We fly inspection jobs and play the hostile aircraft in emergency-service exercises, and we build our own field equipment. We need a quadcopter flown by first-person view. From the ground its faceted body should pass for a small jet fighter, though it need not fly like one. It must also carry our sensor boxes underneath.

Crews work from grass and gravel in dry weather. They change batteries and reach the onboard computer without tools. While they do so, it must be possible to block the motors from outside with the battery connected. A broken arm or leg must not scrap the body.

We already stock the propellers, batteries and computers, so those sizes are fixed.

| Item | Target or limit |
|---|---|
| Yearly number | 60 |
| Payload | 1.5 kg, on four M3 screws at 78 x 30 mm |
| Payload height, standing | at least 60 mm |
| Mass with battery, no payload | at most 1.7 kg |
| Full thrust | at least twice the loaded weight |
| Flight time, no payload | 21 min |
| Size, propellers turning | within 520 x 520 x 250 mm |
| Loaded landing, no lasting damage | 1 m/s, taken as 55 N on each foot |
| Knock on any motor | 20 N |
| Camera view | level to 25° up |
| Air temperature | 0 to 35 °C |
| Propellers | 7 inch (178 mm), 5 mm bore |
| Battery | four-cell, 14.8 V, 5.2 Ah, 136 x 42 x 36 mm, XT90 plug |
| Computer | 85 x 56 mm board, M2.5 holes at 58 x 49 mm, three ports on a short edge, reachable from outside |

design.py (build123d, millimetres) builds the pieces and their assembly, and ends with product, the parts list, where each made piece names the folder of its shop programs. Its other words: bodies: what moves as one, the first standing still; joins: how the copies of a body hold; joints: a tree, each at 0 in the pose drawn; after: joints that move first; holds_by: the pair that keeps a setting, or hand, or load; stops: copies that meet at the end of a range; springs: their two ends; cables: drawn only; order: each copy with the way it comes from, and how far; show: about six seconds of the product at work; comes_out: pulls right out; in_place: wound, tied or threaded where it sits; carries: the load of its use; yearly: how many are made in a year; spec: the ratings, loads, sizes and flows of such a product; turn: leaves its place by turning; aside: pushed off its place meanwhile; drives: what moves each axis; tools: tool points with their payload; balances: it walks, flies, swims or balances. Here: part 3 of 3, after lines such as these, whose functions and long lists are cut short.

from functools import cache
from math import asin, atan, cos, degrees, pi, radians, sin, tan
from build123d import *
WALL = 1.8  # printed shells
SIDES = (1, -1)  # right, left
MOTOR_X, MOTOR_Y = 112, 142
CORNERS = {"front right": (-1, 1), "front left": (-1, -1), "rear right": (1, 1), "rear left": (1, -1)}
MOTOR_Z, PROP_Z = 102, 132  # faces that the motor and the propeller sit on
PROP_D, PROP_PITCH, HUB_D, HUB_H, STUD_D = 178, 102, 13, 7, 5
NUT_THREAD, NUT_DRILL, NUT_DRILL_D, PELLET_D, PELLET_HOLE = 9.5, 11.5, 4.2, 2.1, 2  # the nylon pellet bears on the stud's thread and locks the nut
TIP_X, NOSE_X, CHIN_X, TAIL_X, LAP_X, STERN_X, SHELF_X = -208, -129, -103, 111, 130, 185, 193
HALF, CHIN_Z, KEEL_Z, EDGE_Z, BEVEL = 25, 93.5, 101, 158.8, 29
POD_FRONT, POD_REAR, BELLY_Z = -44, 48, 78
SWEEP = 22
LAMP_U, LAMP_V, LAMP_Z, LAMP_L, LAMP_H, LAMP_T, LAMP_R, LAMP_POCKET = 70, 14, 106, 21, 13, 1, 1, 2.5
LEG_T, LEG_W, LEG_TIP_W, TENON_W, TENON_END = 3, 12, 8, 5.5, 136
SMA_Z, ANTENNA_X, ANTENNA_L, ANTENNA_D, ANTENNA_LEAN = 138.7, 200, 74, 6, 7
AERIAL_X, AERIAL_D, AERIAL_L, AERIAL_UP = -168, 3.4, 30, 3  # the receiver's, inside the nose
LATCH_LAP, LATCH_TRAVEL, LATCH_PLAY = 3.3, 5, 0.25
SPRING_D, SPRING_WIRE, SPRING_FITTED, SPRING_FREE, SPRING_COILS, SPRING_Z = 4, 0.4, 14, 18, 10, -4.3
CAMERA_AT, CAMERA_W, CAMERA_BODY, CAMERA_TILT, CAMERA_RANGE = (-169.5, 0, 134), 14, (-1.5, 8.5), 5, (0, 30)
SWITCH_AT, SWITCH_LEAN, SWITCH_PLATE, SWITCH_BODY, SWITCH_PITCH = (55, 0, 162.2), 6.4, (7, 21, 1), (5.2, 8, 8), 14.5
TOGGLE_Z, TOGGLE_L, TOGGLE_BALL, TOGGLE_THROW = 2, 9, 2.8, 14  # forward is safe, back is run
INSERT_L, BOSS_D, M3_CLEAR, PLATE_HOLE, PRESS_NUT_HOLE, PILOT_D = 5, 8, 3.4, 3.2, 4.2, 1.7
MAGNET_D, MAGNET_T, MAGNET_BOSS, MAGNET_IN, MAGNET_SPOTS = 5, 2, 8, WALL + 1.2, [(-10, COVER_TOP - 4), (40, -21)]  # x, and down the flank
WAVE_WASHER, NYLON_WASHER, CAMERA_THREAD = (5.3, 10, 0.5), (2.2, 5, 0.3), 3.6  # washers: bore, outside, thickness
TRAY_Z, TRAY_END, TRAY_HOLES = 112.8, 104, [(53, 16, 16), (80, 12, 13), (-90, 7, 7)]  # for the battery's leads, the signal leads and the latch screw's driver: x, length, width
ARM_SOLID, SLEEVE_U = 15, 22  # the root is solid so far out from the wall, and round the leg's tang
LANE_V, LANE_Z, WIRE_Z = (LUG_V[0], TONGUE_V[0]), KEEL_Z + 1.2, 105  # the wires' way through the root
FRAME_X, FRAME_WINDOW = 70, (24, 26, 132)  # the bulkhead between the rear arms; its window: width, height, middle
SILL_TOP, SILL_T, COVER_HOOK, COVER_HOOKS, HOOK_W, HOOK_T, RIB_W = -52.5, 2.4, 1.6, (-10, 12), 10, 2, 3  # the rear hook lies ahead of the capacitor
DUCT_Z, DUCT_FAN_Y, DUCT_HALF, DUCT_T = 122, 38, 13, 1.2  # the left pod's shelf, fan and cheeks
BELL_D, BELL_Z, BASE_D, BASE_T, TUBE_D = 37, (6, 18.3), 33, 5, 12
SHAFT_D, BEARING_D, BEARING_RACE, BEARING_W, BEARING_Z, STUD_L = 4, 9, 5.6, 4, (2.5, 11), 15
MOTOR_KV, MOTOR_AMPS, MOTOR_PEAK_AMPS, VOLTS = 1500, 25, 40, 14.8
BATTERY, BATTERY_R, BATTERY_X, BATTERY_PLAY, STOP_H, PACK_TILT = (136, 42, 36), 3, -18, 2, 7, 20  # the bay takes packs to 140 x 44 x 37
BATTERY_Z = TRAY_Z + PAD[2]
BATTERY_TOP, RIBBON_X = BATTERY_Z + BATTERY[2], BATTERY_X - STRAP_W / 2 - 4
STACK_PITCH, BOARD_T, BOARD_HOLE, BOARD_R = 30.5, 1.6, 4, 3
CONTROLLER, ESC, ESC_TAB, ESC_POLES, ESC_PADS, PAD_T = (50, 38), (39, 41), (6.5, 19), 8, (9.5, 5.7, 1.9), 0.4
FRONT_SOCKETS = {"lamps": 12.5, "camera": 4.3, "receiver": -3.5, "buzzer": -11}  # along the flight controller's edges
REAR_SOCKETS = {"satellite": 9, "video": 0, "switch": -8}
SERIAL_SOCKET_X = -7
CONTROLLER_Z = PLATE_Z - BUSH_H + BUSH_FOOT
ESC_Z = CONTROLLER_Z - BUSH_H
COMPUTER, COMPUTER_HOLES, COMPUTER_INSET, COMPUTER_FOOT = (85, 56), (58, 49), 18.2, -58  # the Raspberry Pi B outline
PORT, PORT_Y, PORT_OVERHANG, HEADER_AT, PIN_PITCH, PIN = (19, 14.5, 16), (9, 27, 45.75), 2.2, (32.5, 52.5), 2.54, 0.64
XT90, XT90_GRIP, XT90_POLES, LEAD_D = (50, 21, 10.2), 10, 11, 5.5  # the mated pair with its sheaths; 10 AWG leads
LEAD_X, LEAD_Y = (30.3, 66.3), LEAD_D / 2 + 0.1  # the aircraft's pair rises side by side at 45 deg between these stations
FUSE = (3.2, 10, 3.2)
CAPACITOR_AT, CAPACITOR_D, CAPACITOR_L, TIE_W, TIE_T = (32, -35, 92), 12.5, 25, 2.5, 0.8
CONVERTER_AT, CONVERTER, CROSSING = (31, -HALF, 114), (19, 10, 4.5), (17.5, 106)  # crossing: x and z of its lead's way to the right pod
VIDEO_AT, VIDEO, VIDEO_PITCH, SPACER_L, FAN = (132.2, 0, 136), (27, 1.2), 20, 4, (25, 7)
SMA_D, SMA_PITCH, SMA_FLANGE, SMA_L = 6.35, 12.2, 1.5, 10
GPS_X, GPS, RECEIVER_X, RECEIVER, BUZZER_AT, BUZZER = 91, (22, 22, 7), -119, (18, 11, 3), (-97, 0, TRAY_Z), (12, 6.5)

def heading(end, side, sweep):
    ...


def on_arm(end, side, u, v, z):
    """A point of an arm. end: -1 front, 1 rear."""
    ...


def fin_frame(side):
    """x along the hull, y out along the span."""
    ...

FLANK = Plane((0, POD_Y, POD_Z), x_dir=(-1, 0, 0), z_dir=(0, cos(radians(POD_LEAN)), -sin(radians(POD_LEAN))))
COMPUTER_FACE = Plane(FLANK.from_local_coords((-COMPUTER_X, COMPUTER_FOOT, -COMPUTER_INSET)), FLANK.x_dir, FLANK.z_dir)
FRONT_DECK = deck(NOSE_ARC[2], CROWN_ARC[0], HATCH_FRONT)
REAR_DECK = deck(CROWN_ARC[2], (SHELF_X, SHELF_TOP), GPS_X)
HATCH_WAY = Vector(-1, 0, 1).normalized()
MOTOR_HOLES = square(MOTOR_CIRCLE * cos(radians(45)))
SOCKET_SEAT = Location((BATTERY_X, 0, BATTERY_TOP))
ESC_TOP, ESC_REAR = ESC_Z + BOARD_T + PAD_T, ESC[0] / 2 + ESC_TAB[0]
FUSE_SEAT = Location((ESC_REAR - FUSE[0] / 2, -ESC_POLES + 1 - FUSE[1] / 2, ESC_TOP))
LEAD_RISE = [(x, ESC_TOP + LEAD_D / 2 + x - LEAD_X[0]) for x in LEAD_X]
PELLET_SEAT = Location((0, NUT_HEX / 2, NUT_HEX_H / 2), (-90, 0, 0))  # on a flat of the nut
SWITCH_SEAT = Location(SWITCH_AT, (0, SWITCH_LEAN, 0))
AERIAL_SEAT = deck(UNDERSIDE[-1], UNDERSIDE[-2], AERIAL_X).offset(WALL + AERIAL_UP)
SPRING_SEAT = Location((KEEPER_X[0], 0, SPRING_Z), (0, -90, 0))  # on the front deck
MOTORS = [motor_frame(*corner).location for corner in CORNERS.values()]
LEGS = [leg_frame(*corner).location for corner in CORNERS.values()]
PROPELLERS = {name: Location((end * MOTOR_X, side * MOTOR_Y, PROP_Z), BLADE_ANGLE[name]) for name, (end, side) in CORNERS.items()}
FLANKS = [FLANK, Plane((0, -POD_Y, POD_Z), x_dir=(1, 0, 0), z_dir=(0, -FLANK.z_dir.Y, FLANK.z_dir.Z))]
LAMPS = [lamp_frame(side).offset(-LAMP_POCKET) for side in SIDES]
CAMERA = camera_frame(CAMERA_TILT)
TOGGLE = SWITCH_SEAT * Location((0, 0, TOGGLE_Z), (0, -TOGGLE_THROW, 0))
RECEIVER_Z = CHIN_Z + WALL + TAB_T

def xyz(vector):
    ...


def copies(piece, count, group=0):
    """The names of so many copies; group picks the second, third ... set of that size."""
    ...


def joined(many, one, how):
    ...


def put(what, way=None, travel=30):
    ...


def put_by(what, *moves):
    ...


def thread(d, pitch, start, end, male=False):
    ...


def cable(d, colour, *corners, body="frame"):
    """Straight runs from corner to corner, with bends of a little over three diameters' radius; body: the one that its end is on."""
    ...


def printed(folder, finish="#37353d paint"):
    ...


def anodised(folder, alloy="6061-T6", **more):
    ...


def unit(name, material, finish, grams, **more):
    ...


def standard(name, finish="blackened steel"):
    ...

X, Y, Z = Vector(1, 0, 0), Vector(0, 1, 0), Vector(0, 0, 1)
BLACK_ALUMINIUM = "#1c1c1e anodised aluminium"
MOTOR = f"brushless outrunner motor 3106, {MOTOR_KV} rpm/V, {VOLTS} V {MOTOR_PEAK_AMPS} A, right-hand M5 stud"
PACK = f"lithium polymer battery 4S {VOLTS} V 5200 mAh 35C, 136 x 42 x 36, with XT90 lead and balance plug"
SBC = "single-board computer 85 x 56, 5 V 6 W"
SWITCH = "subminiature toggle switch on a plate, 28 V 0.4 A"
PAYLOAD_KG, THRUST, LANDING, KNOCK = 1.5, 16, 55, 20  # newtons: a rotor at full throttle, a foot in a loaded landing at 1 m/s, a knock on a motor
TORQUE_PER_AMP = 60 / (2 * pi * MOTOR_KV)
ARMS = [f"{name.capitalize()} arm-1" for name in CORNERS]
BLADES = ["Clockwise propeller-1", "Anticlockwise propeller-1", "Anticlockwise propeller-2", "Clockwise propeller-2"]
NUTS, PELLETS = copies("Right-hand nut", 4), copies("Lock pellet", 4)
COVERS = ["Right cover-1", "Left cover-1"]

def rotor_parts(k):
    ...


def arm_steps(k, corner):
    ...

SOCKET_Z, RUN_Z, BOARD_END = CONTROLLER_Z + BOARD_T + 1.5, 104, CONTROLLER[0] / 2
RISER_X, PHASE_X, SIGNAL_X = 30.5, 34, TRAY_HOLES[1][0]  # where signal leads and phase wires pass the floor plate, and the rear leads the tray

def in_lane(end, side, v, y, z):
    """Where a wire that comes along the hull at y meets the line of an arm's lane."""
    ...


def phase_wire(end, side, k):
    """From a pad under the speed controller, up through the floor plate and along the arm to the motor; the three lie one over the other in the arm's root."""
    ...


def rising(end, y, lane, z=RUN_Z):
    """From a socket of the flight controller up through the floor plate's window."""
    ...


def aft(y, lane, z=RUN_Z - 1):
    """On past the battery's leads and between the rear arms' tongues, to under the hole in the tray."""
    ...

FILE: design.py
def lamp_lead(side):
    v, z, face = LANE_V[1] - 0.7, RUN_Z + 2, LAMPS[side < 0]
    y, x, high, lane = FRONT_SOCKETS["lamps"] - 2 + side, 1 - RISER_X, z + 2.3, 4.5
    return cable(1.2, "white", (-BOARD_END, y, SOCKET_Z), (x, y, SOCKET_Z), (x, y, high), (x - 7, side * lane, high), in_lane(-1, side, v, lane, z), on_arm(-1, side, SLEEVE_U + 1.2, v, z),
                 on_arm(-1, side, 33, 2, z + 2), on_arm(-1, side, 45, 3, z + 4.5), on_arm(-1, side, LAMP_U, 0, z + 3), face.origin + Z)


def battery_leads(colour, side):
    """The pack's own lead loops back from its front end; the aircraft's comes up behind the pack, is tied to its saddle and lies forward over the pack, so that the pair is lifted and parted with two hands."""
    front, rear = BATTERY_X - BATTERY[0] / 2, BATTERY_X + BATTERY[0] / 2
    low, top, pole = BATTERY_Z + 5, BATTERY_TOP + LEAD_D / 2 + 0.4, (SOCKET_SEAT * Pos(0, side * XT90_POLES / 2, XT90[2] / 2)).position
    near, wide = side * 10.5, side * 13.5
    return [cable(LEAD_D, colour, (front, near, low), (front - 17, near, low), (front - 17, near, top), (front + 10, near, top), pole - X * (XT90[0] / 2 + 6), pole - X * XT90[0] / 2),
            cable(LEAD_D, colour, (ESC_REAR - 3.5, side * ESC_POLES / 2, ESC_TOP + LEAD_D / 2), *[(x, side * LEAD_Y, z) for x, z in LEAD_RISE],
                  (LEAD_X[1], wide, top), (rear - 14, wide, top), pole + X * (XT90[0] / 2 + 6), pole + X * XT90[0] / 2)]

def to_computer(x):
    """Up behind the computer and over its top edge, to the plug on its header."""
    return [COMPUTER_FACE.from_local_coords(point) for point in [(x, COMPUTER[1] + 0.7, -BOARD_T - 3), (x, COMPUTER[1] + 0.7, 3), (x, HEADER_AT[1] + PIN_PITCH, 7.5)]]


def from_pad(d, colour, x, y, *corners):
    """A thin lead from one of the speed controller's battery pads into the left pod."""
    return cable(d, colour, (x, y, ESC_TOP + d / 2), *corners)


# Rails:
#   14.8 V: pack (182 A), XT90 (90 A, 270 A for 10 s), 10 AWG (140 A), the speed controller's pads, with the capacitor on them; no main fuse, as is usual in flight;
#           14 A in an empty hover, 40 A with the payload, 130 to 160 A at full throttle, which the flight controller cuts to 90 A after 10 s by the current sensor
#   14.8 V, 0.6 A: harness to the flight controller's 2 A fuse, and through a 1 A fuse to the video transmitter (0.35 A)
#   14.8 V, 0.5 A: a sleeved 2 A fuse on the plus pad, 24 AWG, to the converter
#   5 V, 0.6 A of 2: the flight controller's step-down, for receivers, camera, lamps and buzzer
#   3.3 V, 0.15 A: the flight controller's regulator, fed through a diode each from its 5 V and from USB, for processor, gyroscope, barometer, on-screen display and the motor gate
#   5 V, 1.3 A of 3: the converter, for the computer and the speed controller's fan; the video transmitter's own 5 V turns its fan (0.1 A)
# The pack has no protection board, as is usual in flight: the flight controller writes its voltage, current and used charge into the pilot's video, and sounds the buzzer.
# Each motor: one 50 A channel of the speed controller, three 18 AWG wires, soldered last, from below; no brake or encoder.
# Safety switch: closed, it enables the gate that passes the four motor signals; open, resistors hold them low and the drives stop. The processor reads it, and arms only after it has closed.
# Camera, radio receiver, satellite receiver, video transmitter, computer, lamps, buzzer, switch: a keyed socket each on the flight controller;
#   only the three serial ports, which share one pin-out, take the same plug.
CAN_END, CONVERTER_END, CONVERTER_FOOT = CAPACITOR_AT[0] - CAPACITOR_L / 2, CONVERTER_AT[0] - CONVERTER[0] / 2, CONVERTER_AT[2] - CONVERTER[1] / 2
CABLES = [
    *[phase_wire(end, side, k) for end, side in CORNERS.values() for k in range(3)],
    *battery_leads("red", -1),
    *battery_leads("black", 1),
    *[from_pad(1, colour, x, y, (x, -20, 88 + k), (CAN_END - 3.5 - 1.3 * k, -26, 90 + k), (CAN_END - 3.5 - 1.3 * k, CAPACITOR_AT[1] + 2.5 - 5 * k, CAPACITOR_AT[2]), (CAN_END, CAPACITOR_AT[1] + 2.5 - 5 * k, CAPACITOR_AT[2]))
      for k, (colour, x, y) in enumerate([("black", 18.9, 4), ("red", 21.7, -7.5)])],  # capacitor
    from_pad(1.4, "black", 20.3, 4, (20.3, -16, 88), (CONVERTER_END + 1, -HALF - 2.3, 88), (CONVERTER_END + 1, -HALF - 2.3, CONVERTER_FOOT)),
    cable(1.4, "red", (FUSE_SEAT * Pos(0, -FUSE[1] / 2, FUSE[2] / 2)).position, (FUSE_SEAT.position.X, -HALF - 2.3, ESC_TOP + FUSE[2] / 2), (FUSE_SEAT.position.X, -HALF - 2.3, CONVERTER_FOOT)),
    cable(0.9, "red", (CONVERTER_END, -HALF - 2, CONVERTER_AT[2] - 1), (CROSSING[0], -HALF - 3, CONVERTER_AT[2] - 1), (CROSSING[0], -HALF - 3, CROSSING[1]), (CROSSING[0], HALF + 3.5, CROSSING[1]), *to_computer(10)),  # flat, four cores
    cable(1, "red", (CONVERTER_END, -HALF - 2, DUCT_Z - 4), (CROSSING[0], -HALF - 4, DUCT_Z - 4), (FAN[0] / 2, -HALF - 4, DUCT_Z - 4)),
    cable(0.9, "yellow", (SERIAL_SOCKET_X, CONTROLLER[1] / 2, SOCKET_Z), (SERIAL_SOCKET_X, HALF + 2, SOCKET_Z), *to_computer(17)),  # flat, three cores
    cable(0.8, "white", (-BOARD_END, 0, CONTROLLER_Z - 1.5), (-RISER_X, 0, CONTROLLER_Z - 1.5), (-RISER_X, 0, ESC_Z + 1), (-BOARD_END - 1, 0, ESC_Z + 1), (-ESC[0] / 2 - 2.5, 0, ESC_TOP + 1), (-ESC[0] / 2, 0, ESC_TOP + 1)),  # flat eight-wire harness
    *[lamp_lead(side) for side in SIDES],
    cable(1.6, "yellow", *rising(-1, FRONT_SOCKETS["camera"], 2.5, RUN_Z + 1.5), (-104, 5, 106), (-130, 7, 113), (CAMERA * Pos(CAMERA_BODY[1] + 12, 0, 2)).position, (CAMERA * Pos(CAMERA_BODY[1], 0, 2)).position, body="camera"),
    *[cable(0.8, colour, *rising(-1, FRONT_SOCKETS["receiver"] + k, k - 0.5), (CHIN_X, k - 0.5, RUN_Z), (RECEIVER_X + RECEIVER[0] / 2, 2 * k, RECEIVER_Z + 1.5)) for k, colour in enumerate(("white", "black", "red"), -1)],
    cable(1.2, "black", (RECEIVER_X - RECEIVER[0] / 2, 0, RECEIVER_Z + 1.5), (RECEIVER_X - RECEIVER[0], 0, RECEIVER_Z + 1.5), AERIAL_SEAT.from_local_coords((AERIAL_L / 2 + 6, 0, 0)), AERIAL_SEAT.from_local_coords((AERIAL_L / 2, 0, 0))),
    cable(1.2, "red", *rising(-1, FRONT_SOCKETS["buzzer"], -2.8), (CHIN_X - 4, -2.8, RUN_Z + 2), (CHIN_X - 4, 0, TRAY_Z + 4), (BUZZER_AT[0] - BUZZER[0] / 2, 0, TRAY_Z + 4)),
    cable(1.6, "white", *aft(REAR_SOCKETS["satellite"], 3, RUN_Z + 0.2), (SIGNAL_X, 3, 125), REAR_DECK.from_local_coords((-7, 3, -WALL - GPS[2]))),
    cable(1.6, "yellow", *aft(REAR_SOCKETS["video"], -0.5), (SIGNAL_X + 2, 0, 122), (104, 15, 130), (VIDEO_AT[0] - 7, 15.5, VIDEO_AT[2]), (VIDEO_AT[0] - VIDEO[1], VIDEO[0] / 2 - 0.3, VIDEO_AT[2])),
    cable(1.2, "red", *aft(REAR_SOCKETS["switch"], -3, RUN_Z + 0.7), (SIGNAL_X, -3, 138), (FRAME_X - 6, 0, 141), *[(SWITCH_SEAT * Pos(x, 0, 0.7 - SWITCH_BODY[2])).position for x in (10, SWITCH_BODY[0] / 2)]),
    cable(1, "red", (VIDEO_AT[0] - VIDEO[1], 0.3 - VIDEO[0] / 2, VIDEO_AT[2] + 4), (VIDEO_AT[0] - 6.5, -16, VIDEO_AT[2] + 2), (VIDEO_AT[0] - VIDEO[1] - SPACER_L - FAN[1] + 1, -FAN[0] / 2, VIDEO_AT[2])),
    cable(1.8, "black", (VIDEO_AT[0] + 2, 0, VIDEO_AT[2]), (VIDEO_AT[0] + 14, 0, VIDEO_AT[2]), (STERN_X - 20, 0, SMA_Z), (STERN_X - 8, 0, SMA_Z)),  # coaxial
]

product = {
    "name": "Delta Tempesta FPV 7 quadcopter",
    "yearly": 60,
    "balances": True,
    "pieces": {
        "Fuselage": printed("fuselage"),
        "Nose": printed("nose"),
        "Tail": printed("tail"),
        "Hatch": printed("hatch"),
        "Belly module": printed("belly"),
        "Right cover": printed("right_cover"),
        "Left cover": printed("left_cover"),
        "Front right arm": printed("front_right_arm"),
        "Front left arm": printed("front_left_arm"),
        "Rear right arm": printed("rear_right_arm"),
        "Rear left arm": printed("rear_left_arm"),
        "Latch": printed("latch"),
        "Latch keeper": printed("keeper", "#37353d plastic"),
        "Foot": printed("foot", "#232325 paint"),
        "Floor plate": anodised("floor_plate"),
        "Leg": anodised("leg", "7075-T6"),
        "Fin": {"folder": "fin", "material": "phenolic laminate", "finish": "#1f1c1b plastic"},
        "Motor plate": anodised("motor_plate"),
        "Latch spring": {"folder": "latch_spring", "material": "stainless steel 304", "finish": "stainless steel"},
        "Battery pad": {"folder": "battery_pad", "material": "rubber", "finish": "black rubber"},
        "Right-hand nut": anodised("right_nut", threads=[thread(STUD_D, 0.8, (0, 0, 0), Z * NUT_THREAD)]),
        "Lock pellet": unit("nylon thread-locking pellet 2.1 x 2.9", "PA6", "black plastic", 0.01),
        "Flight controller": {"folder": "flight_controller", "material": "FR4", "finish": "black plastic"},
        "Lamp board": {"folder": "lamp_board", "material": "FR4", "finish": "black plastic"},
        "Motor base": unit(MOTOR, "aluminium", BLACK_ALUMINIUM, 8, threads=[thread(3, 0.5, (x, y, 0), (x, y, BASE_T)) for x, y in MOTOR_HOLES]),
        "Motor stator": unit(MOTOR, "steel", "blackened steel", 14),
        "Motor winding": unit(MOTOR, "copper", "copper", 11),
        "Motor bell": unit(MOTOR, "aluminium", BLACK_ALUMINIUM, 20, threads=[thread(STUD_D, 0.8, Z * (PROP_Z - MOTOR_Z + STUD_L), Z * (PROP_Z - MOTOR_Z + 4), True), thread(2.5, 0.45, Z * BEARING_Z[0], Z * (BEARING_Z[0] + 6))]),
        "Bell screw": unit(MOTOR, "steel", "steel", 0.4, threads=[thread(2.5, 0.45, (0, 0, 0), -Z * 5, True)]),
        "Bearing outer ring": unit(MOTOR, "steel", "steel", 0.7),
        "Bearing inner ring": unit(MOTOR, "steel", "steel", 0.3),
        "Anticlockwise propeller": unit("three-blade propeller 7 x 4, anticlockwise", "PC", "#8d8581 plastic", 7),
        "Clockwise propeller": unit("three-blade propeller 7 x 4, clockwise", "PC", "#8d8581 plastic", 7),
        "Camera": unit("FPV camera 14 x 14, 5 V 0.6 W", "ABS", "black plastic", 4.5, threads=[thread(2, 0.4, Y * side * CAMERA_W / 2, Y * side * (CAMERA_W / 2 - CAMERA_THREAD)) for side in SIDES]),
        "Speed controller": unit("four-channel brushless speed controller 4 x 50 A, 3S to 6S, 30.5 mm, with current sensor", "FR4", "#1c1f24 plastic", 16),
        "Damping bush": unit("silicone damping grommet M3 x 8", "silicone", "yellow rubber", 0.2),
        "Computer": unit(SBC, "FR4", "#2f7a3c plastic", 30),
        "Computer port": unit(SBC, "steel", "steel", 5),
        "Computer plug": unit("keyed header socket 2 x 5, 2.54 mm, with flat leads", "PBT-GF30", "black plastic", 1),
        "Battery": unit(PACK, "lithium polymer", "#1b1c22 plastic", 450),
        "Battery plug": unit(PACK, "PA6", "yellow plastic", 8),
        "Battery strap": unit("hook-and-loop battery strap 16 x 250", "fabric", "black fabric", 4),
        "Lift ribbon": unit("polyester ribbon 12 x 150", "fabric", "black fabric", 0.5),
        "Battery socket": unit("XT90 connector with sheath, 90 A, 270 A for 10 s", "PA6", "yellow plastic", 7),
        "Window edging": unit("grommet edging for 2 mm sheet, 90 long", "rubber", "black rubber", 0.4),
        "Fuse": unit("axial fuse 2 A 125 V in a heat-shrink sleeve", "PVC", "black plastic", 0.3),
        "Capacitor": unit("low-ESR electrolytic capacitor 1000 uF 35 V, 12.5 x 25", "aluminium", "#15151a plastic", 4.5),
        "Cable tie": unit("cable tie 2.5 x 100", "PA6", "black plastic", 0.2, flexible=True),
        "Lead tie": unit("cable tie 3.6 x 100", "PA6", "black plastic", 0.3, flexible=True),
        "Converter": unit("step-down converter module 5 V 3 A", "FR4", "#20507c plastic", 3),
        "Radio receiver": unit("radio control receiver 2.4 GHz, 5 V 0.5 W", "FR4", "#20507c plastic", 1.5),
        "Receiver antenna": unit("sleeve dipole antenna 2.4 GHz", "PVC", "grey plastic", 1.5),
        "Satellite receiver": unit("GNSS receiver module with patch antenna 22 x 22, 5 V 0.25 W", "FR4", "#b9a58a plastic", 8),
        "Buzzer": unit("active buzzer 5 V 30 mA", "ABS", "black plastic", 1.5),
        "Safety switch": unit(SWITCH, "steel", "steel", 2.3),
        "Switch lever": unit(SWITCH, "steel", "steel", 0.2),
        "Video transmitter": unit("video transmitter 5.8 GHz, 7 to 24 V 5 W, 20 mm, with heat sink", "aluminium", "#8c2020 plastic", 8),
        "Fan": unit("fan 25 x 25 x 7, 5 V 0.5 W", "PBT-GF30", "black plastic", 4),
        "Fan spacer": unit("nylon spacer M2 x 4", "PA6", "white plastic", 0.05),
        "Antenna socket": unit("SMA flange jack with coaxial lead", "brass", "brass", 3, threads=[thread(SMA_D, 25.4 / 36, Z * SMA_L, Z * 3, True)]),
        "Video antenna": unit("rod antenna 5.8 GHz with SMA elbow", "TPE", "black plastic", 8, threads=[thread(SMA_D, 25.4 / 36, X * (SMA_L - 5.5), X * SMA_L)]),
        **{name: standard(f"MAGNET {MAGNET_D}x{MAGNET_T}", "steel") for name in ("Pod magnet", "Cover magnet")},
        **{f"{name} insert": standard(f"INSERT M3x{INSERT_L}", "brass") for name in ("Arm", "Fuselage", "Nose", "Tail", "Payload")},
        "Computer insert": standard("INSERT M2.5x4", "brass"),
        "Video insert": standard("INSERT M2x4", "brass"),
        **{f"{name} screw": standard("ISO7380 M3x8") for name in ("Plate", "Nose")},
        "Motor screw": standard("ISO7380 M3x10"),
        "Root screw": standard("ISO7380 M3x18"),
        "Fan screw": standard("TAPPING 2.2x13"),
        "Belly screw": standard("ISO7380 M3x12"),
        "Leg screw": standard("TAPPING 2.9x13"),
        "Tail screw": standard("ISO7380 M3x20"),
        "Stack screw": standard("ISO7380 M3x20"),
        "Computer screw": standard("ISO4762 M2.5x6"),
        "Video screw": standard("ISO4762 M2x16"),
        "Camera screw": standard("ISO7045 M2x5"),
        "Camera washer": standard("NYLON M2", "black plastic"),
        "Propeller washer": standard("DIN137 M5"),
        **{f"{name} screw": standard("TAPPING 2.2x6.5") for name in ("Latch", "Switch", "Antenna")},
        "Stack nut": standard("CLINCH M3", "zinc steel"),
    },
    "bodies": {
        "frame": ["Fuselage-1"],
        **{f"{name} rotor": [*rotor_parts(k), BLADES[k], f"Propeller washer-{k + 1}", NUTS[k], PELLETS[k]] for k, name in enumerate(CORNERS)},
        "camera": ["Camera-1", *copies("Camera washer", 2), *copies("Camera screw", 2)],
        "latch": ["Latch-1", "Latch keeper-1", "Latch screw-1"],
        "hatch": ["Hatch-1"],
        "toggle": ["Switch lever-1"],
    },
    "joins": [
        # the inserts are knurled, and melted into their holes
        *[join for k, arm in enumerate(ARMS) for join in joined(copies("Arm insert", 2, k), arm, "press")],
        *joined(copies("Fuselage insert", 14) + copies("Computer insert", 4), "Fuselage-1", "press"),
        *joined(copies("Nose insert", 2), "Nose-1", "press"),
        *joined(copies("Tail insert", 2) + copies("Video insert", 4), "Tail-1", "press"),
        *joined(copies("Payload insert", 4), "Belly module-1", "press"),
        *[[foot, leg, "glue"] for foot, leg in zip(copies("Foot", 4), copies("Leg", 4))],
        *joined(copies("Fin", 2), "Tail-1", "glue"),
        *[[lamp, arm, "glue"] for lamp, arm in zip(copies("Lamp board", 2), ARMS)],
        *joined(copies("Stack nut", 4), "Floor plate-1", "press"),
        *joined(copies("Window edging", 2), "Floor plate-1", "glue"),
        *[[pellet, nut, "press"] for pellet, nut in zip(PELLETS, NUTS)],
        *joined(copies("Pod magnet", 4), "Fuselage-1", "glue"),
        # pads, converter, receivers and buzzer sit on double-sided tape
        *joined([*copies("Battery pad", 2), "Converter-1", "Satellite receiver-1", "Buzzer-1"], "Fuselage-1", "glue"),
        *joined(["Radio receiver-1", "Receiver antenna-1"], "Nose-1", "glue"),
        *[join for k, cover in enumerate(COVERS) for join in joined(copies("Cover magnet", 2, k), cover, "glue")],
        *[[a, b, "magnet"] for a, b in zip(copies("Cover magnet", 4), copies("Pod magnet", 4))],
        *joined(["Battery-1", "Battery socket-1", "Fuselage-1"], "Battery strap-1", "tie"),  # closed by buckle and hook-and-loop
        ["Lift ribbon-1", "Battery strap-1", "sew"],
        *joined(["Capacitor-1", "Fuselage-1"], "Cable tie-1", "tie"),
        ["Fuselage-1", "Lead tie-1", "tie"],
        *joined(copies("Computer port", 3), "Computer-1", "solder"),
        ["Fuse-1", "Speed controller-1", "solder"],
        # plugs are held by their sprung contacts, and pulled by hand
        ["Battery plug-1", "Battery socket-1", "press"],
        ["Computer plug-1", "Computer-1", "press"],
        # removable thread locker on the screws that shake or turn
        *joined(copies("Camera screw", 2), "Camera-1", "glue"),
        *[join for k in range(4) for join in joined(copies("Motor screw", 4, k), f"Motor base-{k + 1}", "glue")],
        *[[screw, nut, "glue"] for screw, nut in zip(copies("Plate screw", 10) + copies("Belly screw", 4) + copies("Root screw", 8), copies("Arm insert", 8) + copies("Fuselage insert", 14))],
        *[[screw, nut, "glue"] for screw, nut in zip(copies("Stack screw", 4) + copies("Nose screw", 2) + copies("Tail screw", 2), copies("Stack nut", 4) + copies("Nose insert", 2) + copies("Tail insert", 2))],
    ],
    "joints": [
        # each axis points the way its rotor turns, by the right hand
        *[{"name": name, "type": "hinge", "on": "frame", "moves": f"{name} rotor", "at": [end * MOTOR_X, side * MOTOR_Y, MOTOR_Z + sum(BEARING_Z) / 2], "axis": [0, 0, end * side]} for name, (end, side) in CORNERS.items()],
        {"name": "camera tilt", "type": "hinge", "on": "frame", "moves": "camera", "at": CAMERA_AT, "axis": [0, 1, 0], "range": [limit - CAMERA_TILT for limit in CAMERA_RANGE], "holds_by": ["Camera washer-1", "Nose-1"]},
        {"name": "safety switch", "type": "hinge", "on": "frame", "moves": "toggle", "at": xyz(TOGGLE.position), "axis": [0, 1, 0], "range": [0, 2 * TOGGLE_THROW], "holds_by": ["Switch lever-1", "Safety switch-1"]},
        {"name": "latch", "type": "slide", "on": "frame", "moves": "latch", "at": xyz(FRONT_DECK.origin), "axis": xyz(-FRONT_DECK.x_dir), "range": [0, LATCH_TRAVEL]},
        # the hatch is lifted off by hand; it goes back tongues first, and its front then swings down and cams the latch aside
        {"name": "hatch", "type": "slide", "on": "frame", "moves": "hatch", "at": [BATTERY_X, 0, EDGE_Z], "axis": xyz(HATCH_WAY), "range": [0, 100], "after": {"latch": LATCH_TRAVEL}, "comes_out": True, "holds_by": "hand"},
    ],
    "stops": [
        *[{"joint": "camera tilt", "at": limit - CAMERA_TILT, "between": ["Camera-1", "Nose-1"]} for limit in CAMERA_RANGE],
        *[{"joint": "latch", "at": at, "between": ["Latch-1", "Fuselage-1"]} for at in (0, LATCH_TRAVEL)],
        {"joint": "hatch", "at": 0, "between": ["Hatch-1", "Fuselage-1"]},
    ],
    "springs": [{"copy": "Latch spring-1", "from": ["latch", xyz((FRONT_DECK.location * SPRING_SEAT).position)], "to": ["frame", xyz((FRONT_DECK.location * SPRING_SEAT * Pos(0, 0, SPRING_FITTED)).position)]}],
    # speed: without load; with its propeller a rotor reaches about 17,500 rpm and 16 N, at 0.21 N m and 33 A
    "drives": [{"joint": name, "by": [f"Motor stator-{k + 1}", f"Motor bell-{k + 1}"], "rated": round(TORQUE_PER_AMP * MOTOR_AMPS, 2), "peak": round(TORQUE_PER_AMP * MOTOR_PEAK_AMPS, 2), "speed": round(6 * MOTOR_KV * VOLTS), "brake": False} for k, name in enumerate(CORNERS)],
    "tools": [{"on": "Belly module-1", "at": [0, 0, BELLY_Z], "payload_kg": PAYLOAD_KG}],
    "carries": [{"on": ["Belly module-1"], "newtons": 10 * PAYLOAD_KG}],
    "cables": CABLES,
    "order": [
        put("Fuselage-1"),
        put(copies("Fuselage insert", 14), -Z),
        put(copies("Computer insert", 4), FLANK.z_dir),
        *[put(copies("Pod magnet", 2, k), flank.z_dir) for k, flank in enumerate(FLANKS)],
        put("Latch-1", FRONT_DECK.z_dir),
        put_by("Latch keeper-1", -FRONT_DECK.z_dir * 14, -X * 50),
        put("Latch screw-1", -FRONT_DECK.z_dir, 70),
        put_by("Latch spring-1", -FRONT_DECK.z_dir * 8, -X * 40),
        put(["Safety switch-1", "Switch lever-1"], SWITCH_SEAT.z_axis.direction),
        put(copies("Switch screw", 2), SWITCH_SEAT.z_axis.direction),
        put_by("Satellite receiver-1", -Z * 6, X * 60),
        put_by("Buzzer-1", Z * 6, -X * 50),
        put(copies("Battery pad", 2), Z, 60),
        # strap and ribbon are threaded from below and lie open over the walls until the pack is in
        *[{**put(name), "in_place": "threaded"} for name in ("Battery strap-1", "Lift ribbon-1")],
        put("Fan-2", -Z, 50),
        put(copies("Fan screw", 2), -Z, 50),
        put_by("Converter-1", -Y * 10, -Z * 50),
        put("Capacitor-1", -Y, 40),
        {**put("Cable tie-1"), "in_place": "tied"},
        *[step for k, (name, corner) in enumerate(CORNERS.items()) for step in ({"group": f"{name} arm", "steps": arm_steps(k, corner)}, put(f"@{name} arm", heading(*corner, SWEEP), 40))],
        {"group": "tail", "steps": [
            put("Tail-1"), put(copies("Tail insert", 2), -Z), put(copies("Video insert", 4), -X, 50), put("Antenna socket-1", X), put(copies("Antenna screw", 2), X),
            put("Video transmitter-1", -X, 50), put(copies("Fan spacer", 4), -X, 50), put("Fan-1", -X, 50), put(copies("Video screw", 4), -X, 50),
            put("Video antenna-1", X), *[put(f"Fin-{k + 1}", fin_frame(side).y_dir) for k, side in enumerate(SIDES)]]},
        put("@tail", X, 40),
        {"group": "floor", "steps": [put("Floor plate-1"), put(copies("Stack nut", 4), Z), *[{**put(name), "in_place": "wound"} for name in copies("Window edging", 2)]]},
        put("@floor", -Z, 40),
        put(copies("Root screw", 8) + copies("Plate screw", 10) + copies("Tail screw", 2), -Z),
        {"group": "nose", "steps": [
            put("Nose-1"), put(copies("Nose insert", 2), -Z), put("Camera-1", CAMERA.x_axis.direction, 70), *[put(f"Camera {name}-{k + 1}", Y * side) for k, side in enumerate(SIDES) for name in ("washer", "screw")],
            put_by("Receiver antenna-1", AERIAL_SEAT.z_dir * 6, X * 80), put_by("Radio receiver-1", Z * 3, X * 30)]},
        put("@nose", -X, 40),
        put(copies("Nose screw", 2), -Z),
        # the signal leads are plugged into the flight controller as it goes up; the speed controller comes with its battery leads, and the phase wires are then soldered to its open underside
        {"group": "flight controller", "steps": [put("Flight controller-1"), put(copies("Damping bush", 4), Z)]},
        put("@flight controller", -Z, 40),
        {"group": "speed controller", "steps": [put("Speed controller-1"), put("Fuse-1", Z), put(copies("Damping bush", 4, 1), Z)]},
        put("@speed controller", -Z, 40),
        put(copies("Stack screw", 4), -Z, 40),
        {**put("Lead tie-1"), "in_place": "tied"},
        put_by(["Computer-1", *copies("Computer port", 3)], FLANK.z_dir * 1.7, -FLANK.y_dir * 70),
        put(copies("Computer screw", 4), FLANK.z_dir),
        put("Computer plug-1", FLANK.z_dir),
        {"group": "belly", "steps": [put("Belly module-1"), put(copies("Payload insert", 4), -Z)]},
        put("@belly", -Z, 70),
        put(copies("Belly screw", 4), -Z),
        # the pack goes in rear end first, and its front swings down
        {**put_by("Battery-1", (Z * sin(radians(PACK_TILT)) - X * cos(radians(PACK_TILT))) * BATTERY[0] * 1.2),
         "turn": {"at": [BATTERY_X + BATTERY[0] / 2 - BATTERY_R, 0, BATTERY_Z + BATTERY_R], "axis": [0, 1, 0], "angle": PACK_TILT}},
        put("Battery socket-1", Z),
        put_by("Battery plug-1", -X * (XT90_GRIP + 1), Z * 30),
        {**put("Hatch-1", HATCH_WAY), "aside": {name: xyz(-FRONT_DECK.x_dir * LATCH_TRAVEL) for name in ("Latch-1", "Latch keeper-1", "Latch screw-1")}},
        *[step for k, (cover, flank) in enumerate(zip(COVERS, FLANKS)) for step in (
            {"group": cover, "steps": [put(cover), put(copies("Cover magnet", 2, k), -flank.z_dir)]}, put_by(f"@{cover}", flank.y_dir * (COVER_HOOK + 0.2), flank.z_dir * 20))],
        put(BLADES, Z),
        put(copies("Propeller washer", 4), Z),
        *[step for nut, pellet, place in zip(NUTS, PELLETS, PROPELLERS.values()) for step in (
            {"group": nut, "steps": [put(nut), put(pellet, (place * PELLET_SEAT).z_axis.direction)]}, put(f"@{nut}", Z))],
    ],
    "show": [
        {"move": {"latch": LATCH_TRAVEL}, "seconds": 0.2},
        {"move": {"hatch": 55}, "seconds": 0.6},
        {"move": {"hatch": 0}, "seconds": 0.6},
        {"move": {"latch": 0}, "seconds": 0.2},
        {"move": {"safety switch": 2 * TOGGLE_THROW}, "seconds": 0.2},
        {"light": True, "seconds": 0.2},
        {"move": {"camera tilt": 25, **{name: 360 for name in CORNERS}}, "seconds": 1},
        {"move": {name: 2880 for name in CORNERS}, "seconds": 2.4, "steady": True},
        {"move": {"camera tilt": 0, **{name: 3240 for name in CORNERS}}, "seconds": 1},
    ],
    "spec": {"grams": 1400, "volts": VOLTS, "run_hours": 0.35, "loads": [
        {"on": ARMS[1], "newtons": THRUST, "way": [0, 0, 1], "at": xyz(MOTORS[1].position)},
        {"on": ARMS[2], "newtons": KNOCK, "way": [0, 0, -1], "at": xyz(MOTORS[2].position)},
        {"on": "Foot-2", "newtons": LANDING, "way": [0, 0, 1], "at": xyz((LEGS[1] * Pos(TENON_END, 0)).position)},
        {"joint": "latch", "newtons": 30}]},
}
